**Product**
A wall-mounted, fused safety disconnect switch for small workshops, farms and plant rooms. Electricians fit it ahead of a machine or motor so that the machine can be cut off and locked while someone works on it. It is a low-priced trade product. We expect to sell 20,000 a year.

**Electrical**
- 30 A, 240 V AC, three-phase, with motors up to 3 hp
- Three fused, switched lines; the neutral is never fused or switched
- Class H fuses, 30 A 250 V, 14.3 x 50.8 mm, changed by the user
- Open gap of at least 10 mm in each line
- Spacing through air: 12.7 mm from live parts to the enclosure, 19 mm between poles; the neutral counts as live when isolated
- Neutral bonded to the enclosure or isolated from it, as the installer chooses

**Use**
- Outside handle: up is on, down is off
- The hand must not be able to slow the contacts, making or breaking
- No more than 80 N at the handle; it survives a 150 N push against its end stops
- Padlocks with 7 mm shackles lock the handle off and the door shut
- Door opens at least 120°
- 10,000 operations

**Installation**
- Indoors, dry, screwed to a wall
- Copper wire, 14 to 8 AWG, with 38 mm of bending space at each line and load terminal
- Conduit at top and bottom: 1/2, 3/4 or 1 inch (openings 22.2, 28.2 and 34.9 mm)
- Conduit at the left side: 1/2 or 3/4 inch

**Size**
- At most 250 mm high, 230 wide and 125 deep, door shut, handle in any position
- At most 3 kg

---

**What the brief really asks**

Carrying 30 A is easy. The hard demand is that the hand must not set the speed of the contacts. Suppose the handle moves the blades directly and a cautious user takes 2 s over the stroke. A 35 mm blade swinging 56° moves its tip 34 mm in that time, so the first 10 mm of gap takes 0.6 s. At 60 Hz that is about 70 half-cycles of arcing. Direct drive is out. The hand will wind a spring, and the spring will throw the blades.

The other loads are 150 N on the handle and the blows the spring itself makes at each end of travel, 10,000 times.

**Fitting it on the wall**

I stack each pole vertically: line lug, jaw, blade, hinge, fuse, load lug. From lug end to lug end that takes 112 mm. With 38 mm of bending space at each end, the box is 189 mm high inside.

The spring needs 79 mm from its shaft to its bracket. Placed above the poles, it would take a 198 mm enclosure to nearly 280 mm, past the limit. I stand it beside the poles instead, in the 26 mm between the insulating base and the right wall. The handle then sits on that wall, next to what it drives. A handle on the door would need a coupling that parts each time the door opens.

The poles are 38 mm apart, with the neutral at the left. Moulded barriers 24 mm high stand between the poles where the arcs form.

**Winding and throwing**

Handle, disc and crank share one axis but are only loosely coupled. The lever turns 28° before its lug meets the disc, then turns the disc against the spring. The disc turns 70° before it reaches the crank, and at that point the spring is at dead centre. The blades have not moved yet. I estimate that 8° later the spring overcomes friction and throws disc, crank and blades together. The lever is then at 106° and its play lets the disc run 22° ahead, to 128°. The disc needs only 120°, so a hand that stops there cannot hold it back.

The spring is 2 mm music wire, 13 mm outside, with 15 working turns and 76 mm free. Its rate is 81,000 x 2⁴ / (8 x 11³ x 15) = 8.1 N/mm. At dead centre it is 47 mm long and pushes with 8.1 x 29 = 235 N. The hand feels most about 45° before dead centre: 184 N x 17.8 mm / 57 mm = 57 N at the loop, before friction.

Past dead centre the spring gives up ½ x 8.1 x (29² - 21.2²) = 1.6 J on closing and ½ x 8.1 x (29² - 14.4²) = 2.6 J on opening. Friction and the jaws take part of it. Stopping 1 J on bare steel that gives half a millimetre means an average of 2,000 N, so the crank lands on bought polyurethane bumpers. The closing one is 12 x 8 mm and hard, because the spring leans on it as long as the switch is on and the blades must stay home. The opening one is 16 x 16 mm and softer, because that blow is larger and a little overrun does no harm.

The crank is a 6 mm S355 rod bent to a bail. Two phenolic links join it to a phenolic crossbar that carries all three blades, so the steelwork stays insulated from the poles.

**Carrying the current**

The blades are copper, 12 x 2 mm. The least section, beside the pivot hole, is (12 - 4.3) x 2 = 15.4 mm², or about 2 A/mm². Each blade is pressed on its brass hinge post by a 40 N wave washer. At the other end it enters a phosphor bronze jaw whose leaves stand 1.2 mm apart when empty, so they grip the 2 mm blade and wipe it. The fuse clips are phosphor bronze too, and both are tinned. Shoulder screws clamp jaws and clips straight to brass, so the joint does not depend on the moulding keeping its thickness.

The neutral is a brass strap with a lug at each end. An M5 screw bonds it to the box, and taking that screw out isolates it.

**The enclosure**

The back and sides are one folded channel of 1.5 mm steel, with a flanged wall welded in at each end. The door is 1.2 mm steel with a bulge 11 mm high. The bulge is needed: with the switch off, the crossbar's live screws stand about 16 mm from it, and a flat door would leave them about 5 mm. Since the bulge must be drawn anyway, I draw the flanges with it instead of folding and welding corners.

The hinges are curled strips that pass through slots in the door's flange, so there is no separate pin. A spring strip on the right latches the door and takes the door's padlock. For the handle, a tab on its hub stands hole to hole with a fixed stop. A 7 mm shackle through both leaves only a few degrees of movement, well short of the 28° before anything inside turns.

**Making 20,000 a year**

Several sheet parts repeat two to six times in a switch, and at this volume most pay for progressive or compound dies. That asks for one thickness per part. Lugs and tabs are bent out of their own plates, and M4 threads are tapped in collars drawn up from the sheet. The disc is formed soft, then hardened, tempered and blackened. Base, links and crossbar are compression moulded phenolic, with 1.5° of draft on the base and bar. Pins, the sleeve and shoulder screws are cold headed. I buy the fuses, bumpers, box lugs, washers, nuts, standoffs, earth studs and ordinary screws.

**Putting it together**

1. Weld end walls, hinges, stops and brackets into the channel, then paint.
2. Push in the closing bumper, rivet the latch, and rivet the handle's sleeve through the wall.
3. On the bench, build the base with poles, neutral, crank, links and disc. The contact screws go in from behind, so this must come first.
4. Tilt that assembly into the box, enter the crank in the sleeve, and screw the base down.
5. Fit the spring on its rod, held compressed by a fitter's pin. Clip the rod to the disc and pull the pin.
6. Push in the fuses, connect the earth lead to box and door, hang the door on the half-open curls and close them.

**Checking against the brief**

*Size and mass.* Met on size: 223 x 204 x 108 mm, against 250 x 230 x 125, over handle, hinges and wall feet, through the whole swing, and still met at the 224 mm width that the neutral needs. I estimate 2.3 kg without the changes below, to be weighed with them.

*Rating.* Three fused lines and a solid neutral: met. The clips are drawn for class H fuses of 14.3 x 50.8 mm, which go in from the front; changing them by hand is to be tried with the line shield in place. Temperature rise at 30 A and breaking a 3 hp motor are to be tested.

*Open gap.* Met, at 12.3 mm from blade to jaw against 10 mm.

*Spacing.* The three lines meet 12.7 mm to the box only as drawn, with 75.5 - 62.7 = 12.8 mm from the contact screws' heads to the back. The moulded base and the standoffs can vary by more than that 0.1 mm, so the back must move rearward on longer standoffs; the depth allows it. Inside, a lug of the disc passes the right blade's tab on opening. Were it 1.3 mm longer, it would come within about 12 mm; as it is, 65.55 - 52.8 = 12.75 mm is left sideways alone, and the lug still reaches 0.95 mm past the middle of the crank's arm, where it strikes. Between poles the shortest straight line is 18 mm, but it runs through a barrier; I estimate 20 mm round it, to be measured. The isolated neutral misses: its fixing screw is 12.4 mm from the back and about 8 mm from the bonding standoff, and a 3/4 inch bushing in the lower side entry comes within about 8 mm of its lug. The box must grow to the left, to 204 + 20 = 224 mm, and the neutral be laid out afresh in it with 12.7 mm all round.

*Speed free of the hand.* Met on closing: even if the spring let go right at dead centre, with the lever at 98°, the disc could run to 98 + 22.3 = 120.3°, and it needs 120°. On opening it is met only in part: a hand gripping the lever hard just after the release can catch the disc 12° short of its stop, with the blades about 8 mm open. Normally the disc kicks the lever on towards off. The lever's whole play on the disc must grow from 28 + 22 = 50° to 70°, the disc's way from dead centre to off; room for that on disc and stops has to be worked out. The 20° must be added to the 28° and to the lever's swing: added to the 22°, they would let the handle come within 120 - 70 - 42 = 8° of off over welded blades.

*Handle.* Up is on: met. The 57 N leaves room for friction under 80 N, to be measured. At 150 N square to it the lever strip sees 150 N x 31 mm / 40.5 mm³ = 115 MPa where it leaves the hub, against a yield of 355 MPa. The welds and stops are to be tested.

*Padlocks and door.* Met: both locks have 8 mm holes, and the door opens 182°.

*Wire and conduit.* Wire is met on the three lines, with lugs for 14 to 8 AWG and 38 mm at the tightest lug. The neutral's upper lug misses: a screw head on the crank's bracket stands about 14 mm above it, in the wire's way. Every conduit opening asked for is there, but the top right one misses 1 inch: the closing bumper's bracket stands 16.5 mm from its axis, which leaves room for 3/4 inch fittings at most. The wider box must leave the neutral's lugs 38 mm and this opening room for 1 inch. For the wall there are four 7 mm screw holes, the upper two keyholes, and the steel is painted, plated or blackened for a dry room.

*10,000 operations.* To be tested, above all on the disc's lug that strikes the crank: if it breaks, the handle locks off over closed blades. In S355 I estimate 17,000 for it, but only 10,000 at the worst. So the disc is spring steel, tempered to 1,200 MPa. A lug that lasts 10,000 blows in S355 carries at most the 630 MPa at which that steel tears; here that is 630 / 1,200 = 53% of the strength, and steel struck so hard should last over 100,000 blows.

*Price.* Not costed.

Simplicity leaves three more weaknesses. The line jaws and lugs stay live and unshielded when the switch is off: an insulating shield with slots for the blades must cover them. Nothing stops the door being opened while it is on: a catch moved by the crank must hold it shut until the blades are open. And the lever has no spring of its own, so it hangs loose within its play at both ends: a light friction washer at its hub must hold it up or down.

**Open points**

Not yet in the model that follows:

- Needed before release: line shield, door catch, lever play and swing, the lever's friction washer, more room behind the contact screws, the neutral's spacing and wire room, and room for 1 inch fittings at the top right.

design.py (build123d, millimetres) builds the pieces and their assembly, and ends with product, the parts list, where each made piece names the folder of its shop programs. Its other words: bodies: what moves as one, the first standing still; joins: how the copies of a body hold; joints: a tree, each at 0 in the pose drawn; after: joints that move first; holds_by: the pair that keeps a setting, or hand, or load; stops: copies that meet at the end of a range; loops: pins that close a linkage; springs: their two ends; cables: drawn only; order: each copy with the way it comes from, and how far; show: about six seconds of the product at work; stands: false if it is held, hung or bolted down; mounted: what a wall, door or bench holds; along: threaded on before the wire is fixed; bends: pressed aside as the other moves; limbs: a latch, tab or flap that bends as part of its piece; yearly: how many are made in a year; spec: the ratings, loads, sizes and flows of such a product; turn: leaves its place by turning. Part 1 of 2:

FILE: design.py
"""Enclosed safety switch, 30 A 240 V: three fused blades and a solid neutral."""
from math import acos, asin, atan, atan2, cos, degrees, hypot, radians, sin, tan

from build123d import *

# x runs to the right, y from the door's face to the back, z up from the door's lower edge.

# Box and door
SHEET, DOOR_T = 1.5, 1.2
BOX_W, BOX_H, BOX_FRONT, BOX_BACK = 170, 194, 1.25, 77
DOOR_GAP, DOOR_FLANGE, CORNER_R, EDGE_R = 1, 16.5, 3.6, 2.4
DOOR_W, DOOR_H = BOX_W + 2 * (DOOR_GAP + DOOR_T), BOX_H + 2 * (DOOR_GAP + DOOR_T)
MID_Z, WALL_X, FLOOR_Y = DOOR_H / 2, BOX_W / 2 - SHEET, BOX_BACK - SHEET
END_DROP, END_FLANGE = 1, 12
KNOCKOUTS, TIE_W, SLUG_TIE_W, SHEAR_GAP = (22.2, 28.2, 34.9), 4, 3, 0.06
END_KNOCKOUT_PITCH, END_KNOCKOUT_Y = 49.5, 49.5
SIDE_KNOCKOUT_Y, SIDE_KNOCKOUT_Z = 52, (MID_Z - 73.5, MID_Z + 73.5)
KNOCKOUT_STEP, RING_LEAN, SLUG_LEAN = 0.5, -3, 2  # sheared through, and left a little out of the sheet instead of flush
LOCKNUT_D = 37  # room for a 3/4 inch conduit locknut
FOOT_X, FOOT_Z, FOOT_D, FOOT_H = 55, (26, 170), (14, 24), 2.5  # lower and upper feet
WALL_SCREW_D, KEYHOLE_D, KEYHOLE_L, HINGE_SIDE_GAP, DOOR_LEAD_IN = 7, 13.5, 8, 0.6, 2
BULGE_W, BULGE_L, BULGE_H, BULGE_Z = 154, 134, 11, 81
BULGE_SIDE_RUN, BULGE_END_RUN, BULGE_HIP_R, BULGE_CROWN_R, BULGE_ROOT_R = 7.5, 23, 14, 11, 3
PLATE_W, PLATE_H, PLATE_T, PLATE_Z, PLATE_RIVET_PITCH, PLATE_RIVET_D = 72, 35, 0.5, 76.5, 66, 2.5

# Hinges and latch
HINGE_T, HINGE_W, HINGE_R, HINGE_LEAF, HINGE_CURL, HINGE_OPEN = 1.5, 16.5, 2.9, 17, 305, 155
HINGE_X, HINGE_Y, HINGE_Z = -WALL_X - HINGE_R, 16, (MID_Z - 60.5, MID_Z + 60.5)
HINGE_HOLE_D, HINGE_HOLE_ANGLE, DOOR_SWING = 3.2, 160, 182.5
HINGE_BAR_W, HINGE_BAR_L, HINGE_PLAY, HINGE_END_PLAY = 5.3, 14, 0.2, 0.4
LATCH_T, LATCH_W, LATCH_TIP_W, LATCH_TIP_R, LATCH_Z, LATCH_OUT = 0.8, 16.5, 15.5, 4.5, 86.5, 16
LATCH_ROOT_Y, LATCH_ROOT, LATCH_LEAN, LATCH_PUSH, LATCH_PLAY = 44, 24, 4.5, 2.7, 0.7
LATCH_NECK_W, LATCH_NECK_L, LATCH_RIVETS, LATCH_RIVET_D = 13, 4, (9, 18), 3
SLOT_X, SLOT_W, SLOT_H = 79.2, 4.8, 20
PADLOCK_D, PADLOCK_OUT = 8, 9

# Lever; its angles, like the disc's and the crank's, rise from straight forward
AXIS_Y, AXIS_Z = 39.5, 154.5
LEVER_T, LEVER_W, LEVER_EDGE_R, LEVER_OFF = 3, 9, 1, -18
LEVER_REACH, LEVER_DROP, LOOP_R = 57, 3.5, 9.5
LEVER_START, LEVER_HEEL_R, LEVER_HEEL, LEVER_SWING = 11, 4.5, 8, 120
HUB_T, HUB_R, HUB_REACH, NOSE_W, DRIVE_AT, DRIVE_W, LOCK_AT, LOCK_W, LOCK_OFF = 3, 11.5, 26, 6, 14.5, 6, 16.5, 14, -90
DRIVE_ROOT_W, DRIVE_TIP_L = 11, 6.5  # the hub's lug takes the disc's blow on opening, so it is wide up to the tip that meets the disc
STOP_T, STOP_W, STOP_FOOT, STOP_OUT, STOP_AT = 2.5, 20, 16, 16.5, 21

# Snap mechanism. The lever only winds the spring; past dead centre the disc runs ahead of it and throws the crank. The lever is free
# for LEVER_LEAD before it meets the disc, and for 50 degrees in all; the disc is free for FREE_PLAY on the crank
DEAD_CENTRE, LEVER_LEAD, FREE_PLAY = 70, 28, 70
COLLAR_D, COLLAR_T, JOURNAL_D, TUBE_D, RIM_D, RIM_T, END_PLAY, EDGE_BREAK = 16, 2.5, 12, 10, 13, 1.5, 0.25, 0.4
SPACER_T, DISC_T, DISC_R, DISC_BORE, DISC_NECK, EAR_R, FINGER_W, FINGER_L = 2.5, 3, 10, 6.2, 2.2, 6.5, 9, 24
LUG_AT, LUG_W, LUG_OUT = 14.5, 9, 10.7  # the lugs reach past the middle of the crank's arm, and end 12.7 mm short of the right blade's tab
COVER_R, COVER_PLAY = 21, 0.2  # the sleeve's washer laps the wall's slot by 2 mm
CRANK_STOP_T, CRANK_STOP_AT, CRANK_STOP_W, CRANK_STOP_OUT = 2.5, 19.5, 12, 9
BUFFER_D, BUFFER_H, BUFFER_STEM_D, BUFFER_BARB, BUFFER_SQUEEZE = 12, 8, 4.5, 0.6, 0.6  # the spring squeezes it so far at rest, the closing blow of 1 J about 2.5 mm
BUFFER_X, BUFFER_AT, GUSSET_T, GUSSET_FOOT = 65, 26.5, 3, 16
OFF_BUFFER_D, OFF_BUFFER_H, OFF_BUFFER_X, OFF_BUFFER_AT, SHELF_W, SHELF_RELIEF, WEB_R = 16, 16, -60.5, 19, 20, 4, 2  # a buffer on the crank's bracket takes the opening blow
PIN_AT, PIN_D, PIN_L, PIN_TENON_D = 21, 6, 6, 4.5
ROD_T, ROD_W, ROD_L, ROD_HEAD_W, ROD_SHOULDER, ROD_HOLE_D, ROD_HOLE_AT = 2.5, 7.5, 81, 15, 11, 2.5, 71
SPRING_WIRE, SPRING_D, SPRING_COILS, SPRING_FREE = 2, 13, 15, 76  # 235 N at dead centre, about 60 N at the lever's loop
FORK_T, FORK_R, FORK_DROP, FORK_W, FORK_FOOT, FORK_OUT = 2, 1.6, 79, 22, 20, 16
CRANK_D, CRANK_THROW, CRANK_BEND_R, CRANK_OFF, BEARING_D = 6, 30, 8, 4, 6.3  # the bail stays in front of the conduits, and above the line lugs' screws
CRANK_ARMS, CRANK_ENDS = (-63, 66.5), (-74.5, 86.5)  # the bends begin just inside bracket and disc, and so hold crank and disc endwise
BRACKET_T, BEARING_X, BEARING_R, BEARING_FOOT_Z, BEARING_FOOT_W, BEARING_FOOT_L, BEARING_SCREW_X = 2.5, -73, 6, 115, 22, 17, -61
LINK_T, LINK_W, LINK_EYE_D = 3, 12.5, 6.5  # the eye passes the crank's bends

# Current path. Each lug has 38 mm to its end wall, the bending space of 8 AWG
FUSE_D, FUSE_L, FERRULE_L, FUSE_TUBE_D = 14.3, 50.8, 12.7, 13.5  # class H, 30 A, 250 V
MIDDLE_POLE_X, POLE_PITCH = 8, 38
SEAT_Y, POLE_H, PIVOT_H, PIVOT_Z, CLIP_DROP, JAW_AT = 55.5, 12.5, 16.5, 110, 14, 30
BRASS_T, TONGUE_W, TONGUE_END, TAIL_W, TERMINAL_AT = 3, 11.4, 6.5, 5, 11
BOX_LUG_W, BOX_LUG_L, BOX_LUG_H, BOX_LUG_FLOOR, WINDOW_W, WINDOW_H, BINDING_L = 9, 8, 14, 2, 5.5, 8, 10
CONTACT_D, CONTACT_L, CONTACT_HEAD_D, CONTACT_HEAD_T, CONTACT_THREAD, DRIVER_SLOT = 6.2, 4, 11, 2.4, 5, 1.2
POST_W, POST_TOP, PIVOT_D, PIVOT_TENON_D, PIVOT_HEAD_D, PIVOT_HEAD_T, WAVE_GAP = 12, 6, 4, 3, 8.5, 1.5, 0.7
BLADE_T, BLADE_W, BLADE_L, TAB_W, TAB_OUT, TAB_SCREW = 2, 12, 35, 10, 14.5, 10
JAW_T, JAW_W, JAW_R, JAW_PINCH, JAW_SLOPE, JAW_FACE, FLARE = 0.8, 10, 2.4, 0.4, 52, 5, 2.5
CLIP_T, CLIP_W, CLIP_R, CLIP_PINCH, CLIP_SLOPE, CLIP_WRAP, CLIP_FLAT = 0.7, 11, 2.1, 0.4, 30, 18, 0.8
FUSE_STOP_X, FUSE_STOP_W, FUSE_STOP_T = 4.5, 6, 3.5
BAR_W, BAR_T, BAR_UP, BAR_OUT, BAR_ENDS, BAR_PIN_D, BAR_PIN_L = 11, 7, 22, 15, (-44, 54.5), 6, 6.5
FIN_AT, FIN_T, FIN_H = 27, 2.5, 3
E_CLIP_D, E_CLIP_T, E_CLIP_GROOVE = 5, 0.7, 0.8  # DIN 6799
NEUTRAL_X, NEUTRAL_Z, NEUTRAL_TERMINAL, NEUTRAL_SCREW = -65, 70, 17, 6
BASE_X, BASE_Z, WING_X, WING_Z, BASE_NOTCH = (-74.5, 57), (36, 163), -52, (44, 131), (50, 121)
BASE_RIM, BASE_FLOOR, BASE_WALL, DRAFT = 1.5, 4, 3.5, 1.5
BARRIER_AT, BARRIER_H, ARC_BARRIER_H, WELL_Z, WELL_D, WELL_WALL, WELL_FLOOR = 15, 8, 24, (46, 124), 10, 3, 4
BAR_NOTCH_L, BAR_NOTCH_H = 20, 4
STANDOFF_D, STANDOFF_L, BOSS_R, BOND_SEAT_D = 7.1, 6, 5.5, 12

# Earth: a stud for the installer's conductor, and one at each end of the door's lead
EARTH_X, EARTH_Y, DOOR_EARTH = (25, -25), 18, (-20, 55)
STUD_L, RING_T, RING_REACH, RING_TUBE_D, RING_TUBE_UP, LEAD_D, RELIEF_L = 12, 1.7, 22, 5.5, 3.5, 4.5, 10
LEAD_RISE_X, LEAD_RISE_Y, LEAD_FALL_X, LEAD_FALL_Y, LEAD_LOOP_Z = -77, 23, -66, -5, 74  # a slack loop beside the hinges lets the door open fully
SHRINK_GRIP = 0.08  # the lead's sleeve sets on the ring's tube at 100 C and tightens so much as it cools; 0.06 is left at 40 C

# Fasteners and fits
M4, M4_PITCH, M4_CLEAR, M5, M5_CLEAR = 4, 0.7, 4.5, 5, 5.5
WAVE_T, M5_WASHER_T, BOND_WASHER_T, RIVET_PLAY, RUN_PLAY, RECESS_PLAY = 0.5, 1, 1.2, 0.05, 0.15, 0.6

# Worked out
POLE_Y, BASE_Y, BOTTOM_Z = SEAT_Y - POLE_H, BOX_BACK - STANDOFF_L, MID_Z - BOX_H / 2 + END_DROP
END_KNOCKOUTS = [(k * END_KNOCKOUT_PITCH, END_KNOCKOUT_Y) for k in (-1, 0, 1)]
FUSE_X = [MIDDLE_POLE_X + k * POLE_PITCH for k in (-1, 0, 1)]
BLADE_X = [x - TONGUE_W / 2 - BRASS_T + BLADE_T / 2 for x in FUSE_X]
BARRIER_X = [x + BARRIER_AT for x in FUSE_X[:2]]
CLIP_Z = (PIVOT_Z - CLIP_DROP, PIVOT_Z - CLIP_DROP - FUSE_L + FERRULE_L)
JAW_Z = PIVOT_Z + JAW_AT
TERMINALS = [(x, JAW_Z, 1) for x in BLADE_X] + [(x, CLIP_Z[1], -1) for x in FUSE_X]  # x, z, up or down
BOX_LUGS = [(x, z + way * TERMINAL_AT) for x, z, way in TERMINALS] + [(NEUTRAL_X, NEUTRAL_Z + way * NEUTRAL_TERMINAL) for way in (1, -1)]
JAWS, CLIPS = [(x, JAW_Z) for x in BLADE_X], [(x, z) for z in CLIP_Z for x in FUSE_X]
BRACKET_SCREW, BRACKET_BOLT = [(BEARING_SCREW_X, BEARING_FOOT_Z + way * BEARING_FOOT_W / 4) for way in (1, -1)]
REAR_SCREWS = [BRACKET_SCREW, (NEUTRAL_X, NEUTRAL_Z - NEUTRAL_SCREW)]
WELLS, BOND = [(x, z) for x in BARRIER_X for z in WELL_Z], (NEUTRAL_X, NEUTRAL_Z + NEUTRAL_SCREW)
LEVER_RETURN = LEVER_REACH - LEVER_START - LEVER_T
HUB_X = BOX_W / 2 + SPACER_T + END_PLAY + HUB_T
SLEEVE_L, BORE_FLOOR = HUB_X + END_PLAY - BOX_W / 2, BOX_W / 2 - CRANK_ENDS[1] - END_PLAY
DISC_X = WALL_X - CRANK_STOP_T - RIM_T - END_PLAY
ROD_X = DISC_X - DISC_T - END_PLAY - ROD_T / 2
LINK_X = (BAR_ENDS[0] - END_PLAY, BAR_ENDS[1] + END_PLAY + LINK_T)
BAR_GROOVE, PIN_GROOVE = LINK_T + 2 * END_PLAY, ROD_T + 2 * END_PLAY
CRANK_SWING = LEVER_SWING - FREE_PLAY
CRANK_ON = CRANK_OFF + CRANK_SWING
GUSSET_BACK = CRANK_D / 2 + BUFFER_H - BUFFER_SQUEEZE + GUSSET_T  # from the crank's arm when on
SHELF = Rot(Z=-CRANK_OFF) * Pos(-OFF_BUFFER_AT, -CRANK_D / 2 - OFF_BUFFER_H)  # its upper face, in the crank's bracket
OFF_BUFFER_SEAT = SHELF * Location((0, 0, OFF_BUFFER_X - BEARING_X), (-90, 0, 0))
PIN_OFF = -90 - DEAD_CENTRE  # dead centre is straight down


def apart(at, offset, width):
    """The angle from a lug to a radial arm of that width which touches the lug's corner (at, offset)."""
    return degrees(atan(offset / at) + asin(width / 2 / hypot(at, offset)))


LUG_ANGLE = apart(LUG_AT, LUG_W / 2, CRANK_D)
ON_STOP = LEVER_OFF + LEVER_SWING + apart(STOP_AT, STOP_W / 2, LEVER_W)
FINGER_OFF = CRANK_ON + apart(CRANK_STOP_AT, CRANK_D / 2 + CRANK_STOP_T, FINGER_W)
DRIVE_OFF = 360 + PIN_OFF - apart(DRIVE_AT, DRIVE_W / 2, 2 * EAR_R) - LEVER_LEAD
LEVER_LAG = DRIVE_OFF - apart(DRIVE_AT, DRIVE_W / 2, FINGER_W) - FINGER_OFF  # the rest of the lever's play


def polar(r, angle):
    return Vector(r * cos(radians(angle)), r * sin(radians(angle)))


def bearing(v):
    return degrees(atan2(v.Y, v.X))


# The linkage seen from the left, as (forward, up)
AXIS, PIVOT = Vector(-AXIS_Y, AXIS_Z), Vector(PIVOT_H - SEAT_Y, PIVOT_Z)
BAR_ON = Vector(BAR_OUT, BAR_UP)
BAIL = AXIS + polar(CRANK_THROW, CRANK_OFF)
LINK_L = (AXIS + polar(CRANK_THROW, CRANK_ON) - PIVOT - BAR_ON).length
SPAN = BAIL - PIVOT
BAR_OFF = bearing(SPAN) - degrees(acos((SPAN.length**2 + BAR_ON.length**2 - LINK_L**2) / (2 * SPAN.length * BAR_ON.length)))
BAR, BLADE_SWING = PIVOT + polar(BAR_ON.length, BAR_OFF), bearing(BAR_ON) - BAR_OFF
PIN, FORK = AXIS + polar(PIN_AT, PIN_OFF), AXIS - Vector(0, FORK_DROP + FORK_T / 2)
ROD_ANGLE = bearing(FORK - PIN)
ROD_TILT, SPRING_TOP = radians(ROD_ANGLE + 90), PIN + polar(ROD_SHOULDER, ROD_ANGLE)
SPRING_FITTED = (FORK - PIN).length - ROD_SHOULDER - FORK_T / 2 / cos(ROD_TILT) - SPRING_D / 2 * tan(ROD_TILT)
UP, DOWN, FLIP = (Align.CENTER, Align.CENTER, Align.MIN), (Align.CENTER, Align.CENTER, Align.MAX), Rot(X=180)


def strip(t, *run):
    """Section of a bent strip, its underside from the origin along +x. run: a flat's length, or a bend's (angle, inside radius)."""
    with BuildSketch() as section:
        at, way = Vector(0, t / 2), Vector(1, 0)
        with BuildLine():
            for step in run:
                edge = JernArc(at, way, step[1] + t / 2, step[0]) if isinstance(step, tuple) else Line(at, at + way * step)
                at, way = edge @ 1, edge % 1
        trace(line_width=t)
    return section.sketch


def flange(t, width, *run):
    """A bent strip of that width, about the x axis."""
    with BuildPart() as tab:
        with BuildSketch(Plane.XZ):
            add(strip(t, *run))
        extrude(amount=width / 2, both=True)
    return tab.part


def lug(t, out):
    """A lug that meets the crank's arm, from the axis outward."""
    return flange(t, LUG_W, LUG_AT - t, (90, t), out - t)


def collar(d, t, length=None):
    """A hole that is extruded from sheet t thick; a tapped one is one diameter long."""
    Cylinder((d + t) / 2, length or d, align=UP)
    Cylinder(d / 2, length or d, align=UP, mode=Mode.SUBTRACT)


def body_wall(side):
    """The outer face of the body's left (-1) or right (1) wall: its x is the product's y, its y the height."""
    return Plane((side * BOX_W / 2, 0, BOX_BACK), x_dir=(0, 0, -1), z_dir=(1, 0, 0))


def channel():
    """The body before its forms: z = 0 is the back's outer face, y the height."""
    with BuildPart() as body:
        with Locations((0, MID_Z)), PolarLocations(0, 2):
            add(flange(SHEET, BOX_H, WALL_X - SHEET, (90, SHEET), BOX_BACK - BOX_FRONT - 2 * SHEET))
        with BuildSketch(body_wall(-1)):  # the hinges' notches; this edge stands back so that the door can't bind on it
            with Locations([(0, z) for z in HINGE_Z]):
                Rectangle(2 * (HINGE_Y + HINGE_R + HINGE_T + HINGE_PLAY), HINGE_W + 2 * HINGE_PLAY)
            with Locations((BOX_FRONT, MID_Z)):
                Rectangle(2 * HINGE_SIDE_GAP, DOOR_H)
        extrude(amount=SHEET, mode=Mode.SUBTRACT)
        with BuildSketch(body_wall(1)):  # holes for the sleeve, the lever's lug and the latch's rivets, and corners that lead the door on
            with Locations((BOX_FRONT, MID_Z)), GridLocations(0, BOX_H, 1, 2):
                RegularPolygon(DOOR_LEAD_IN, 4)
            with Locations((AXIS_Y, AXIS_Z)):
                Circle(TUBE_D / 2 + RIVET_PLAY)
                ends = apart(DRIVE_AT + HUB_T, DRIVE_ROOT_W / 2, 0)
                SlotArc(Edge.make_circle(DRIVE_AT + HUB_T / 2 + 2 * END_PLAY, start_angle=180 - DRIVE_OFF - LEVER_SWING - ends, end_angle=180 - DRIVE_OFF + ends), HUB_T + 2)
            with Locations([(LATCH_ROOT_Y + y, LATCH_Z) for y in LATCH_RIVETS]):
                Circle(LATCH_RIVET_D / 2 + RIVET_PLAY)
        extrude(amount=-SHEET, mode=Mode.SUBTRACT)
    return body.part


def back_holes():
    """For the base's standoffs, and for wall screws: two round holes below and two keyholes above."""
    with BuildSketch() as holes:
        with Locations(WELLS + [BRACKET_BOLT, BOND]):
            Circle(STANDOFF_D / 2)
        with Locations((-FOOT_X, 0), (FOOT_X, 0)):
            with Locations((0, FOOT_Z[0])):
                Circle(WALL_SCREW_D / 2)
            with Locations((0, FOOT_Z[1] - KEYHOLE_L / 3)):
                Circle(KEYHOLE_D / 2)
                SlotCenterPoint((0, KEYHOLE_L / 2), (0, KEYHOLE_L), WALL_SCREW_D)
    return holes.sketch


def shear_lines(diameters):
    """The cuts of a knockout, right through the sheet: its slug hangs on one tie at +y, each ring on two."""
    with BuildSketch() as cuts:
        for d in diameters[::-1]:
            Circle((d + SHEAR_GAP) / 2)
            Circle((d - SHEAR_GAP) / 2, mode=Mode.SUBTRACT)
            if d > diameters[0]:
                Rectangle(TIE_W, 2 * d, mode=Mode.SUBTRACT)
            else:
                Rectangle(SLUG_TIE_W, d, align=(Align.CENTER, Align.MIN), mode=Mode.SUBTRACT)
    return cuts.sketch


def side_knockout():
    """The ring leans outward from its ties, the slug inward (+z)."""
    slug, ring = KNOCKOUTS[:2]
    with BuildPart() as fold:
        with PolarLocations(0, 2):
            add(flange(SHEET, 2 * ring, TIE_W / 2, (RING_LEAN, SHEET), ring))
    with BuildPart() as knockout:
        add(fold.part.rotate(Axis((0, slug / 2, 0), (-1, 0, 0)), SLUG_LEAN))
        Cylinder(slug / 2, 4 * SHEET, mode=Mode.INTERSECT)
        with BuildPart():
            add(fold.part)
            Cylinder(ring / 2, 4 * SHEET, mode=Mode.INTERSECT)
            Hole(slug / 2, 2 * SHEET)
    return knockout.part

def make_body():
    with BuildPart() as body:
        add(channel())
        with Locations(body_wall(-1)), Locations([Location((SIDE_KNOCKOUT_Y, z), 90) for z in SIDE_KNOCKOUT_Z]):
            Hole(KNOCKOUTS[1] / 2, SHEET)
            add(side_knockout())
            add(extrude(shear_lines(KNOCKOUTS[:2]), amount=2 * SHEET, mode=Mode.PRIVATE), mode=Mode.SUBTRACT)
        for height, mode in ((0, Mode.ADD), (SHEET, Mode.SUBTRACT)):  # embossed feet
            for z, d in zip(FOOT_Z, FOOT_D):
                with Locations([(x, z, height - FOOT_H) for x in (-FOOT_X, FOOT_X)]):
                    Cone(d / 2, d / 2 + FOOT_H, FOOT_H, align=UP, mode=mode)
        extrude(back_holes(), amount=FOOT_H, both=True, mode=Mode.SUBTRACT)
    return body.part


def tray(width, length, depth, inset):
    """The solid inside a drawn tray whose outer face is at z = 0; inset is 0 for its outside, the thickness for its inside."""
    with BuildPart() as form:
        with BuildSketch(Plane.XY.offset(-depth)):
            RectangleRounded(width - 2 * inset, length - 2 * inset, CORNER_R - inset)
        extrude(amount=depth - inset)
        fillet(form.edges().group_by(Axis.Z)[-1], EDGE_R - inset)
    return form.part

def end_wall_form(inset, depth=END_FLANGE):
    """The end wall's outside or inside; y = 0 is the door's face, and the tray runs on past it."""
    with BuildPart() as form:
        add(tray(2 * WALL_X, 2 * FLOOR_Y, depth, inset))
        with BuildSketch(Plane.XY.offset(-inset)):  # the knockouts' outer rings and slugs are sunk
            with Locations(END_KNOCKOUTS):
                Circle(KNOCKOUTS[2] / 2)
                Circle(KNOCKOUTS[1] / 2, mode=Mode.SUBTRACT)
                Rectangle(TIE_W, 2 * KNOCKOUTS[2], mode=Mode.SUBTRACT)
                Circle(KNOCKOUTS[0] / 2)
                with Locations((0, KNOCKOUTS[0] / 2)):
                    Rectangle(SLUG_TIE_W, SLUG_TIE_W, mode=Mode.SUBTRACT)
        extrude(amount=-KNOCKOUT_STEP, mode=Mode.SUBTRACT)
    return form.part


def make_end_wall():
    with BuildPart() as wall:
        add(end_wall_form(0))
        add(end_wall_form(SHEET), mode=Mode.SUBTRACT)
        split(bisect_by=Plane.XZ.offset(-BOX_FRONT - SHEET), keep=Keep.BOTTOM)
        with BuildSketch(Plane.YZ):  # the flanges clear the side knockouts
            with Locations((SIDE_KNOCKOUT_Y, BOTTOM_Z - SIDE_KNOCKOUT_Z[0])):
                Circle(LOCKNUT_D / 2)
        extrude(amount=BOX_W, both=True, mode=Mode.SUBTRACT)
        with BuildSketch():
            with Locations(END_KNOCKOUTS):
                add(shear_lines(KNOCKOUTS))
        extrude(amount=-2 * SHEET, mode=Mode.SUBTRACT)
    return wall.part


def door_form(inset, depth=DOOR_FLANGE):
    """The door's outside or inside: its face is at z = 0, its lower edge at y = 0."""
    side, end = (inset * tan(atan(BULGE_H / run) / 2) for run in (BULGE_SIDE_RUN, BULGE_END_RUN))
    with BuildPart() as bulge:
        for z, dx, dy in ((0, 0, 0), (BULGE_H, BULGE_SIDE_RUN, BULGE_END_RUN)):
            with BuildSketch(Plane((0, BULGE_Z, z - inset))):
                Rectangle(BULGE_W - 2 * (dx + side), BULGE_L - 2 * (dy + end))
        loft(ruled=True)
        fillet(bulge.edges().group_by(Axis.Z)[1], BULGE_HIP_R - inset)
        fillet(bulge.faces().sort_by(Axis.Z)[-1].edges(), BULGE_CROWN_R - inset)
    with BuildPart() as form:
        with Locations((0, MID_Z)):
            add(tray(DOOR_W, DOOR_H, depth, inset))
        add(bulge.part)
        face = form.faces().filter_by(Plane.XY).sort_by(Axis.Z)[1]
        fillet(face.inner_wires()[0].edges(), BULGE_ROOT_R + inset)
    return form.part


def latch_slot():
    """Short where the latch rests, tall where its head passes; the slanted ends cam it aside."""
    short = LATCH_NECK_W / 2 + 0.2
    half = [(0, short), (SLOT_H / 2 - short, SLOT_H / 2), (SLOT_W, SLOT_H / 2)]
    return [(SLOT_X + x, LATCH_Z - z) for x, z in half] + [(SLOT_X + x, LATCH_Z + z) for x, z in half[::-1]]


def hinge_slot(z):
    """The slot in the door's left flange, as (height, depth from the face)."""
    near, far, half = HINGE_BAR_W / 2 - HINGE_Y, HINGE_R + HINGE_T + HINGE_PLAY - HINGE_Y, HINGE_W / 2 + HINGE_END_PLAY
    return [(z - half, near), (z + half, near), (z + half, far), (z - half, far)]


def make_door():
    with BuildPart() as door:
        add(door_form(0))
        add(door_form(DOOR_T), mode=Mode.SUBTRACT)
        with BuildSketch():
            Polygon(*latch_slot(), align=None)
            with Locations((0, PLATE_Z)), GridLocations(PLATE_RIVET_PITCH, 0, 2, 1):
                Circle(PLATE_RIVET_D / 2 + RIVET_PLAY)
        extrude(amount=BULGE_H, both=True, mode=Mode.SUBTRACT)
        with BuildSketch(Plane.YZ.offset(-DOOR_W / 2)):  # bars that fill the curls, so that the door doesn't sag
            with Locations([(z, -HINGE_Y) for z in HINGE_Z]):
                Rectangle(HINGE_BAR_L, HINGE_BAR_W)
        extrude(amount=DOOR_T)
        with BuildSketch(Plane.YZ.offset(-DOOR_W / 2)):
            for z in HINGE_Z:
                Polygon(*hinge_slot(z), align=None)
        extrude(amount=DOOR_T, mode=Mode.SUBTRACT)
    return door.part


def make_nameplate():
    with BuildPart() as plate:
        with BuildSketch():
            RectangleRounded(PLATE_W, PLATE_H, 0.5)
            with GridLocations(PLATE_RIVET_PITCH, 0, 2, 1):
                Circle(PLATE_RIVET_D / 2 + RIVET_PLAY, mode=Mode.SUBTRACT)
        extrude(amount=PLATE_T)
    return plate.part


def hinge_strip(curl):
    """A leaf and its curl. Until the door is hung, the curl's end stands straight."""
    tail = [radians(HINGE_CURL - curl) * (HINGE_R + HINGE_T / 2)] if curl < HINGE_CURL else []
    return flange(HINGE_T, HINGE_W, HINGE_LEAF, (curl, HINGE_R), *tail)


def make_hinge(curl=HINGE_CURL):
    with BuildPart() as hinge:
        add(hinge_strip(curl))
        with Locations(Location((HINGE_LEAF, 0, HINGE_R + HINGE_T), (0, 180 - HINGE_HOLE_ANGLE, 0))):  # pierced flat, it flares in the curl
            Cone(HINGE_HOLE_D / 4, HINGE_HOLE_D * 0.75, 2 * HINGE_R + HINGE_T, align=UP, mode=Mode.SUBTRACT)
    return hinge.part


def make_latch():
    """The root lies on the right wall; x runs forward from where the strip leaves it."""
    door = (LATCH_ROOT_Y + LATCH_PLAY) / cos(radians(LATCH_LEAN))  # the shoulders stand just before the door's face
    with BuildPart() as latch:
        with Locations((-LATCH_ROOT, 0)):
            add(flange(LATCH_T, LATCH_W, LATCH_ROOT, (LATCH_LEAN, 4 * LATCH_T), 2 * LATCH_ROOT_Y))
        with Locations([(-x, 0, LATCH_T) for x in LATCH_RIVETS]):
            Hole(LATCH_RIVET_D / 2 + RIVET_PLAY, LATCH_T)
        with BuildSketch(Plane.XY.rotated((0, -LATCH_LEAN, 0))) as outline:
            half = [(-2 * LATCH_ROOT, LATCH_W), (door - LATCH_NECK_L, LATCH_W), (door - LATCH_NECK_L, LATCH_NECK_W), (door, LATCH_NECK_W), (door, LATCH_W), (door + LATCH_OUT, LATCH_TIP_W)]
            Polygon(*[(x, -w / 2) for x, w in half], *[(x, w / 2) for x, w in half[::-1]], align=None)
            fillet(outline.vertices().group_by(Axis.X)[-1], LATCH_TIP_R)
            with Locations((door + PADLOCK_OUT, 0)):
                Circle(PADLOCK_D / 2, mode=Mode.SUBTRACT)
        extrude(amount=5, both=True, mode=Mode.INTERSECT)
    return latch.part


def make_lever():
    """Round-edged strip; x runs from the axis to the loop, z out from the hub."""
    with BuildPart() as lever:
        with BuildLine(Plane.XZ) as path:
            near = Line((LEVER_START, LEVER_T / 2), (LEVER_REACH, LEVER_T / 2))
            JernArc(near @ 1, near % 1, LOOP_R, 180)
            far = Line((LEVER_REACH, LEVER_T / 2 + 2 * LOOP_R), (LEVER_REACH - LEVER_RETURN, LEVER_T / 2 + 2 * LOOP_R))
            heel = JernArc(far @ 1, far % 1, LEVER_HEEL_R, 90)
            Line(heel @ 1, heel @ 1 + heel % 1 * LEVER_HEEL)
        with BuildSketch(Plane.YZ.offset(LEVER_START)):
            with Locations((0, LEVER_T / 2)):
                RectangleRounded(LEVER_W, LEVER_T, LEVER_EDGE_R)
        sweep(path=path.line)
    return lever.part


def make_lever_hub():
    """Turns on the sleeve; x runs to the padlock's tab, z inward. Its lug drives the disc through the wall; the lever is welded on its arm, which meets the stops."""
    with BuildPart() as hub:
        with BuildSketch() as plate:
            Circle(HUB_R)
            relief, nose, half = LOCK_AT - 2 * HUB_T, STOP_AT + STOP_T, STOP_W / 2
            arm = [Vector(x, LEVER_W / 2).rotate(Axis.Z, LEVER_OFF - LOCK_OFF) for x in (HUB_REACH, 0)]
            Polygon((relief, 0), (relief, half), (nose, half), (nose, half + NOSE_W), *arm, align=None)
            fillet([v for v in plate.vertices() if v.Y > half + NOSE_W / 2], 2)
        extrude(amount=HUB_T)
        drive, tip = DRIVE_OFF - LOCK_OFF, HUB_X - ROD_X
        add(flange(HUB_T, DRIVE_ROOT_W, DRIVE_AT - HUB_T, (90, HUB_T), tip - 2 * HUB_T), rotation=(0, 0, drive))
        fillet(hub.edges().filter_by(Axis.Z).sort_by_distance(polar(HUB_R - HUB_T, drive))[:2], 2)
        with BuildSketch(Plane.YZ.rotated((0, 0, drive)).offset(DRIVE_AT)):
            with Locations((0, tip)), GridLocations(DRIVE_W + DRIVE_ROOT_W, 0, 2, 1):
                RectangleRounded(DRIVE_ROOT_W, 2 * DRIVE_TIP_L, HUB_T / 2)
        extrude(amount=HUB_T, mode=Mode.SUBTRACT)
        hole = HUB_X - BOX_W / 2 - STOP_OUT
        add(flange(HUB_T, LOCK_W, LOCK_AT - HUB_T, (-90, HUB_T), PADLOCK_D - hole - HUB_T))
        fillet(hub.edges().filter_by(Axis.X).group_by(Axis.Z)[0], 5)
        with Locations(Plane.YZ.offset(LOCK_AT + HUB_T)), Locations((0, hole)):
            Hole(PADLOCK_D / 2, HUB_T)
        Hole(JOURNAL_D / 2 + RUN_PLAY, HUB_T)
    return hub.part


def make_lever_stop():
    """An angle welded to the wall. Off, the hub's tab stands beside the lower one, hole to hole, and shears across a padlock's shackle."""
    with BuildPart() as stop:
        with Locations((-STOP_FOOT, 0)):
            add(flange(STOP_T, STOP_W, STOP_FOOT - 2 * STOP_T, (90, STOP_T), STOP_OUT + PADLOCK_D - 2 * STOP_T))
        fillet(stop.edges().filter_by(Axis.X).group_by(Axis.Z)[-1], 7)
        with Locations(Plane.YZ), Locations((0, STOP_OUT)):
            Hole(PADLOCK_D / 2, STOP_T)
    return stop.part


def make_sleeve(rolled=True):
    """Riveted in the wall, whose outer face is z = 0. The lever's hub turns on it, and the crank in it."""
    grip = SHEET + CRANK_STOP_T
    rim = (RIM_D / 2, RIM_T) if rolled else (TUBE_D / 2, RIM_T * (RIM_D**2 - BEARING_D**2) / (TUBE_D**2 - BEARING_D**2))
    with BuildPart() as sleeve:
        with Locations((0, 0, -SLEEVE_L)):
            Cylinder(COLLAR_D / 2, COLLAR_T, align=DOWN)
        chamfer(sleeve.edges().sort_by(Axis.Z)[0], EDGE_BREAK)
        Cylinder(JOURNAL_D / 2, SLEEVE_L, align=DOWN)
        Cylinder(TUBE_D / 2, grip, align=UP)
        with Locations((0, 0, grip)):
            Cylinder(*rim, align=UP)
        with Locations((0, 0, BORE_FLOOR)):
            Cylinder(BEARING_D / 2, 3 * grip, align=UP, mode=Mode.SUBTRACT)
    return sleeve.part


def make_sleeve_washer():
    """Spaces the hub from the wall and covers the wall's slot. The hub's lug fills its window and turns it."""
    with BuildPart() as washer:
        with BuildSketch():
            Circle(COVER_R)
            Circle(JOURNAL_D / 2 + RUN_PLAY, mode=Mode.SUBTRACT)
            with Locations((DRIVE_AT, 0)):
                RectangleRounded(2 * (HUB_T + COVER_PLAY), DRIVE_ROOT_W + 2 * COVER_PLAY, 2 * COVER_PLAY, mode=Mode.SUBTRACT)
        extrude(amount=SPACER_T)
    return washer.part


def make_crank_stop():
    """Doubles the wall at the sleeve; x runs along the crank's arm when on. Its tab stops the disc's finger when off."""
    end = CRANK_STOP_AT + CRANK_STOP_W
    with BuildPart() as stop:
        with BuildSketch() as plate:
            Circle(DISC_R)
            with Locations((0, -CRANK_STOP_T)):
                Rectangle(end, DISC_R, align=(Align.MIN, Align.MAX))
            fillet(plate.vertices().group_by(Axis.Y)[0], 2)
            Circle(TUBE_D / 2 + RIVET_PLAY, mode=Mode.SUBTRACT)
        extrude(amount=CRANK_STOP_T)
        with Locations((end - CRANK_STOP_W / 2, -CRANK_STOP_T)):
            add(flange(CRANK_STOP_T, CRANK_STOP_W, CRANK_D / 2, (90, CRANK_STOP_T), CRANK_STOP_OUT - 2 * CRANK_STOP_T), rotation=(0, 0, 90))
    return stop.part


def make_buffer_gusset():
    """Carries the buffer across the top right corner, welded at its foot and at its side; x runs along the crank's arm when on, y to the left."""
    slope, r, edge = radians(CRANK_ON), BUFFER_D / 2, WALL_X - SHEET - BUFFER_X
    top = (DOOR_H - BOTTOM_Z - SHEET - AXIS_Z - GUSSET_BACK * cos(slope)) / sin(slope)
    root, foot_edge = top - BUFFER_AT - 2 * GUSSET_T * tan(slope / 2), edge - SHEET  # the foot clears the end wall's bend
    with BuildPart() as gusset:
        with BuildSketch() as plate:
            Polygon((-r, -r / 4), (0, -edge), (root - SHEET, -edge), (root, -foot_edge), (root, r), (-r, r), align=None)
            fillet(plate.vertices().group_by(Axis.X)[0], r)
            Circle(BUFFER_STEM_D / 2, mode=Mode.SUBTRACT)
        extrude(amount=GUSSET_T)
        with Locations((root, (r - foot_edge) / 2)):
            add(flange(GUSSET_T, foot_edge + r, (CRANK_ON, GUSSET_T), GUSSET_FOOT))
    return gusset.part


def make_disc():
    """Turns on the crank, whose arm its two lugs straddle. The lever's lug plays between its finger and the ear that carries the spring rod."""
    with BuildPart() as disc:
        with BuildSketch():
            Circle(DISC_R)
            with Locations(polar(PIN_AT / 2, PIN_OFF)):
                SlotCenterToCenter(PIN_AT, 2 * EAR_R, rotation=PIN_OFF)
            with Locations(polar(FINGER_L / 2, FINGER_OFF)):
                RectangleRounded(FINGER_L, FINGER_W, 1.5, rotation=FINGER_OFF)
            with Locations(polar(PIN_AT, PIN_OFF)):
                Circle(PIN_TENON_D / 2 + RIVET_PLAY, mode=Mode.SUBTRACT)
        extrude(amount=DISC_T)
        for angle in (CRANK_OFF + LUG_ANGLE, CRANK_OFF - FREE_PLAY - LUG_ANGLE):
            add(lug(DISC_T, LUG_OUT), rotation=(0, 0, angle))
        collar(DISC_BORE, DISC_T, DISC_T + DISC_NECK)  # reaches past the spring's line, so that the disc doesn't cock
    return disc.part


def rivet_tail(d, grip, riveted):
    """A tenon from z = 0 downward, and its end before or after riveting."""
    with Locations((0, 0, -grip)):
        Cylinder(d / 2, grip, align=UP)
        Cylinder(*((0.75 * d, d / 3) if riveted else (d / 2, 0.75 * d)), align=DOWN)


def make_rod_pin(riveted=True):
    """Riveted in the disc; an E-clip keeps the spring rod on it."""
    with BuildPart() as pin:
        Cylinder(PIN_D / 2, PIN_L, align=UP)
        chamfer(pin.edges().sort_by(Axis.Z)[-1], EDGE_BREAK)
        with BuildSketch(Plane.XY.offset(PIN_GROOVE)):
            Circle(PIN_D)
            Circle(E_CLIP_D / 2, mode=Mode.SUBTRACT)
        extrude(amount=E_CLIP_GROOVE, mode=Mode.SUBTRACT)
        rivet_tail(PIN_TENON_D, DISC_T, riveted)
    return pin.part


def make_pivot_rivet(riveted=True):
    """Its shoulder leaves room for the wave washer that presses the blade on its post."""
    with BuildPart() as rivet:
        Cylinder(PIVOT_D / 2, BLADE_T + WAVE_GAP, align=UP)
        with Locations((0, 0, BLADE_T + WAVE_GAP)):
            Cylinder(PIVOT_HEAD_D / 2, PIVOT_HEAD_T, align=UP)
        chamfer(rivet.edges().sort_by(Axis.Z)[-1], EDGE_BREAK)
        rivet_tail(PIVOT_TENON_D, BRASS_T, riveted)
    return rivet.part


def make_contact_screw():
    """Its shoulder clamps a jaw or fuse clip to the brass, metal on metal; its head holds both on the base through a wave washer."""
    with BuildPart() as screw:
        Cylinder(CONTACT_D / 2, CONTACT_L, align=UP)
        with Locations((0, 0, CONTACT_L)):
            Cylinder(CONTACT_HEAD_D / 2, CONTACT_HEAD_T, align=UP)
        chamfer(screw.edges().sort_by(Axis.Z)[-1], EDGE_BREAK)
        with Locations((0, 0, CONTACT_L + CONTACT_HEAD_T)):
            Box(CONTACT_HEAD_D, DRIVER_SLOT, DRIVER_SLOT, align=DOWN, mode=Mode.SUBTRACT)
        Cylinder(M4 / 2, CONTACT_THREAD, align=DOWN)
    return screw.part


def make_spring_rod():
    """The spring bears on its shoulders; a fitter's pin in the small hole holds it compressed while the rod goes in or comes out."""
    with BuildPart() as rod:
        with BuildSketch() as outline:
            Circle(ROD_HEAD_W / 2)
            Rectangle(ROD_SHOULDER, ROD_HEAD_W, align=(Align.MIN, Align.CENTER))
            Rectangle(ROD_L, ROD_W, align=(Align.MIN, Align.CENTER))
            fillet(outline.vertices().group_by(Axis.X)[-1], 2)
            Circle(PIN_D / 2 + RUN_PLAY, mode=Mode.SUBTRACT)
            with Locations((ROD_HOLE_AT, 0)):
                Circle(ROD_HOLE_D / 2, mode=Mode.SUBTRACT)
        extrude(amount=ROD_T)
    return rod.part


def make_spring():
    with BuildPart() as spring:
        Cylinder(SPRING_D / 2, SPRING_FITTED, align=UP)
        Hole(SPRING_D / 2 - SPRING_WIRE)
    return spring.part


def make_spring_bracket():
    """Welded inside the right wall; the rod slides and rocks in its slot."""
    with BuildPart() as bracket:
        with Locations((-FORK_FOOT, 0)):
            add(flange(FORK_T, FORK_W, FORK_FOOT - FORK_T - FORK_R, (90, FORK_R), FORK_OUT - FORK_T - FORK_R))
        fillet(bracket.edges().filter_by(Axis.X).group_by(Axis.Z)[-1], 3)
        with BuildSketch(Plane.YZ):
            with Locations((0, WALL_X - ROD_X)):
                Rectangle(ROD_W + 1.4, ROD_T + 0.4)
        extrude(amount=-FORK_T, mode=Mode.SUBTRACT)
    return bracket.part

def make_crank():
    """A bail about the x axis, thrown toward +y."""
    (left, right), (start, end) = CRANK_ARMS, CRANK_ENDS
    with BuildPart() as crank:
        with BuildLine() as path:
            FilletPolyline((start, 0), (left, 0), (left, CRANK_THROW), (right, CRANK_THROW), (right, 0), (end, 0), radius=CRANK_BEND_R)
        with BuildSketch(Plane.YZ.offset(start)):
            Circle(CRANK_D / 2)
        sweep(path=path.line)
    return crank.part

def make_crank_bracket():
    """Bears the crank's left end; the buffer on its shelf stops the crank's arm when off. x runs to the back, y up from the axis."""
    foot, bottom = BEARING_FOOT_Z - AXIS_Z, BEARING_FOOT_Z - BEARING_FOOT_W / 2 - AXIS_Z
    root, half = SHELF * Pos(Y=-2 * BRACKET_T), SHELF_W / 2
    web = [(root * Pos(at)).position for at in ((OFF_BUFFER_AT, -SHELF_RELIEF), (half, -SHELF_RELIEF), (half, 0), (-half, 0), (-half, -SHELF_RELIEF))]
    with BuildPart() as bracket:
        with BuildSketch() as plate:
            Circle(BEARING_R)
            Rectangle(2 * BEARING_R, -bottom, align=(Align.CENTER, Align.MAX))
            Polygon(*web, (-BEARING_R, bottom), (0, bottom), align=None)
            fillet([v for v in plate.vertices() if v.X < 0 and v.Y < root.position.Y - BRACKET_T], WEB_R)
        extrude(amount=BRACKET_T)
        with Locations(root):
            add(flange(BRACKET_T, SHELF_W, (90, BRACKET_T), OFF_BUFFER_X + OFF_BUFFER_D / 2 - BEARING_X - 2 * BRACKET_T), rotation=(0, 0, 90))
        fillet(bracket.faces().sort_by(Axis.Z)[-1].edges().sort_by(SortBy.LENGTH)[:2], OFF_BUFFER_D / 2)
        with Locations(OFF_BUFFER_SEAT):
            Hole(BUFFER_STEM_D / 2, BRACKET_T)
        with Locations((0, foot)):
            add(flange(BRACKET_T, BEARING_FOOT_W, SEAT_Y - AXIS_Y - 2 * BRACKET_T, (90, BRACKET_T), BEARING_FOOT_L - 2 * BRACKET_T))
        Hole(BEARING_D / 2, BRACKET_T)
        with Locations(Plane.YZ.offset(SEAT_Y - AXIS_Y - M4)):
            with Locations((BRACKET_SCREW[1] - AXIS_Z, BEARING_SCREW_X - BEARING_X)):
                collar(M4, BRACKET_T)
            with Locations((BRACKET_BOLT[1] - AXIS_Z, BEARING_SCREW_X - BEARING_X)):
                Cylinder(M4_CLEAR / 2, M4, align=UP, mode=Mode.SUBTRACT)
    return bracket.part


def make_link():
    """Insulates the crossbar from the crank that drives it."""
    with BuildPart() as link:
        with BuildSketch():
            with Locations((LINK_L / 2, 0)):
                SlotCenterToCenter(LINK_L, LINK_W)
            Circle(BAR_PIN_D / 2 + RUN_PLAY, mode=Mode.SUBTRACT)
            with Locations((LINK_L, 0)):
                Circle(LINK_EYE_D / 2, mode=Mode.SUBTRACT)
        extrude(amount=LINK_T)
    return link.part


def make_crossbar():
    """Along x, parted at z = 0; the links ride on its end pins."""
    with BuildPart() as bar:
        with BuildSketch():
            with Locations((sum(BAR_ENDS) / 2, 0)):
                Rectangle(BAR_ENDS[1] - BAR_ENDS[0], BAR_W)
        extrude(amount=BAR_T / 2, both=True, taper=DRAFT)
        with BuildSketch():  # fins give 32 mm over the surface from pole to pole
            with Locations([(x + FIN_AT, 0) for x in BLADE_X[:2]]):
                Rectangle(FIN_T, BAR_W + 2 * FIN_H)
        extrude(amount=BAR_T / 2 + FIN_H, both=True, taper=DRAFT)
        with Locations([(x + TAB_SCREW, 0) for x in BLADE_X]), Locations(Location(), FLIP):
            Cone(M4_CLEAR / 2, M4_CLEAR / 2 + 0.1, BAR_T / 2, align=UP, mode=Mode.SUBTRACT)
        for x, way in zip(BAR_ENDS, (-1, 1)):
            with Locations(Plane((x, 0, 0), z_dir=(way, 0, 0))):
                with Locations((0, 0, -1)):
                    Cylinder(BAR_PIN_D / 2, 1 + BAR_GROOVE, align=UP)
                Cylinder(E_CLIP_D / 2, BAR_PIN_L, align=UP)
                with Locations((0, 0, BAR_GROOVE + E_CLIP_GROOVE)):
                    Cylinder(BAR_PIN_D / 2, BAR_PIN_L - BAR_GROOVE - E_CLIP_GROOVE, align=UP)
    return bar.part


def make_blade():
    """Along y from its pivot; the tab on its front edge (-x) takes the crossbar."""
    with BuildPart() as blade:
        with BuildSketch() as outline:
            Circle(BLADE_W / 2)
            Rectangle(BLADE_W, BLADE_L, align=(Align.CENTER, Align.MIN))
            fillet(outline.vertices().group_by(Axis.Y)[-1], 2)
            Circle(PIVOT_D / 2 + RUN_PLAY, mode=Mode.SUBTRACT)
        extrude(amount=BLADE_T)
        face = BAR_OUT - BAR_T / 2
        with Locations((0, BAR_UP)):
            add(flange(BLADE_T, TAB_W, face - 2 * BLADE_T, (90, BLADE_T), TAB_OUT - 1.5 * BLADE_T), rotation=(0, 0, 180))
        with Locations(Plane.YZ.offset(-face)), Locations((BAR_UP, BLADE_T / 2 + TAB_SCREW)):
            Hole(M4_CLEAR / 2, BLADE_T)
    return blade.part


def make_jaw():
    """Two leaves, closer than the blade is thick, with a flared mouth."""
    middle, slope = JAW_R + JAW_T / 2, radians(JAW_SLOPE)
    shift = TONGUE_W / 2 + JAW_R - (BLADE_T / 2 - JAW_PINCH)
    slant = (shift - 2 * middle * (1 - cos(slope))) / sin(slope)
    with BuildPart() as jaw:
        with PolarLocations(0, 2):
            add(flange(JAW_T, JAW_W, TONGUE_W / 2, (90, JAW_R), 1, (JAW_SLOPE, JAW_R), slant, (-JAW_SLOPE, JAW_R), JAW_FACE, (-30, JAW_R), FLARE))
        Hole(M4_CLEAR / 2, JAW_T)
    return jaw.part


def make_fuse_clip():
    """Cradles a class H ferrule of 14.3 mm between its waist and its mouth."""
    seat, middle, slope, wrap = FUSE_D / 2 - CLIP_PINCH, CLIP_R + CLIP_T / 2, radians(CLIP_SLOPE), radians(CLIP_WRAP)
    arcs = seat + CLIP_R + CLIP_T
    slant = (TONGUE_W / 2 + CLIP_R - seat - 2 * middle * (1 - cos(slope)) + arcs * (1 - cos(wrap)) + CLIP_FLAT * sin(wrap)) / sin(slope)
    upright = POLE_H - CLIP_R - 2 * middle * sin(slope) - slant * cos(slope) - arcs * sin(wrap) - CLIP_FLAT * cos(wrap)
    waist = (90, CLIP_R), upright, (CLIP_SLOPE, CLIP_R), slant, (-CLIP_SLOPE - CLIP_WRAP, CLIP_R), CLIP_FLAT
    with BuildPart() as clip:
        with PolarLocations(0, 2):
            add(flange(CLIP_T, CLIP_W, TONGUE_W / 2, *waist, (2 * CLIP_WRAP, seat), CLIP_FLAT, (-50, CLIP_R), FLARE))
        Hole(M4_CLEAR / 2, CLIP_T)
    return clip.part


def make_hinge_post():
    """Its tongue is the nut of the upper fuse clip; its ear carries the blade. Its notch clears the fuse's end stop."""
    with BuildPart() as post:
        with BuildSketch() as foot:
            with Locations((0, -TONGUE_END)):
                Rectangle(TONGUE_W, TONGUE_END + CLIP_DROP + POST_W / 2, align=(Align.CENTER, Align.MIN))
            with Locations((FUSE_STOP_X - (FUSE_STOP_W + RECESS_PLAY) / 2, TONGUE_END)):
                Rectangle(TONGUE_W, 2 * CLIP_DROP, align=Align.MIN, mode=Mode.SUBTRACT)
            fillet(foot.vertices().group_by(Axis.Y)[0], 1.5)
        extrude(amount=BRASS_T)
        collar(M4, BRASS_T)
        with Locations((0, CLIP_DROP)):
            add(flange(BRASS_T, POST_W, TONGUE_W / 2, (90, BRASS_T), PIVOT_H + POST_TOP - 2 * BRASS_T), rotation=(0, 0, 180))
        fillet(post.edges().filter_by(Axis.X).group_by(Axis.Z)[-1], 4)
        with Locations(Plane.YZ.offset(-TONGUE_W / 2 - BRASS_T)), Locations((CLIP_DROP, PIVOT_H)):
            Hole(PIVOT_TENON_D / 2 + RIVET_PLAY, BRASS_T)
    return post.part


def make_terminal():
    """Its tongue is the nut of a jaw or a fuse clip; a box lug clamps the wire on its tail."""
    with BuildPart() as terminal:
        with BuildSketch():
            RectangleRounded(TONGUE_W, 2 * TONGUE_END, 1.5)
            Rectangle(TAIL_W, TERMINAL_AT + BOX_LUG_L / 2, align=(Align.CENTER, Align.MIN))
        extrude(amount=BRASS_T)
        collar(M4, BRASS_T)
    return terminal.part


def make_neutral_strap():
    """The fourth pole: a tail for a box lug at each end, one fixing screw, and a hole for the bonding screw."""
    with BuildPart() as strap:
        with BuildSketch():
            RectangleRounded(TONGUE_W, 2 * (NEUTRAL_SCREW + TONGUE_END), 1.5)
            Rectangle(TAIL_W, 2 * NEUTRAL_TERMINAL + BOX_LUG_L)
            with Locations((0, NEUTRAL_SCREW)):
                Circle(M5_CLEAR / 2, mode=Mode.SUBTRACT)
        extrude(amount=BRASS_T)
        with Locations((0, -NEUTRAL_SCREW)):
            collar(M4, BRASS_T)
    return strap.part


def make_bonding_standoff():
    """Its pilot stands in the box's back. Its wide face takes the bonding screw's 3 kN from the base at under 40 MPa."""
    with BuildPart() as standoff:
        Cylinder(STANDOFF_D / 2 - RIVET_PLAY, SHEET, align=UP)
        with Locations((0, 0, SHEET)):
            Cylinder(BOND_SEAT_D / 2, STANDOFF_L - SHEET, align=UP)
        Hole(M5 / 2)
    return standoff.part


def base_outline(inset):
    """Its wing, for the neutral and the crank's bracket, lies between the side conduits; its notch lets the spring in."""
    (left, right), (low, high), (z0, z1), (x2, z2) = BASE_X, BASE_Z, WING_Z, BASE_NOTCH
    with BuildSketch() as outline:
        Polygon((WING_X, low), (right, low), (right, z2), (x2, z2), (x2, high), (WING_X, high), (WING_X, z1), (left, z1), (left, z0), (WING_X, z0), align=None)
        offset(amount=-inset, kind=Kind.INTERSECTION)
        fillet(outline.vertices(), 3 - inset / 2)
    return outline.sketch
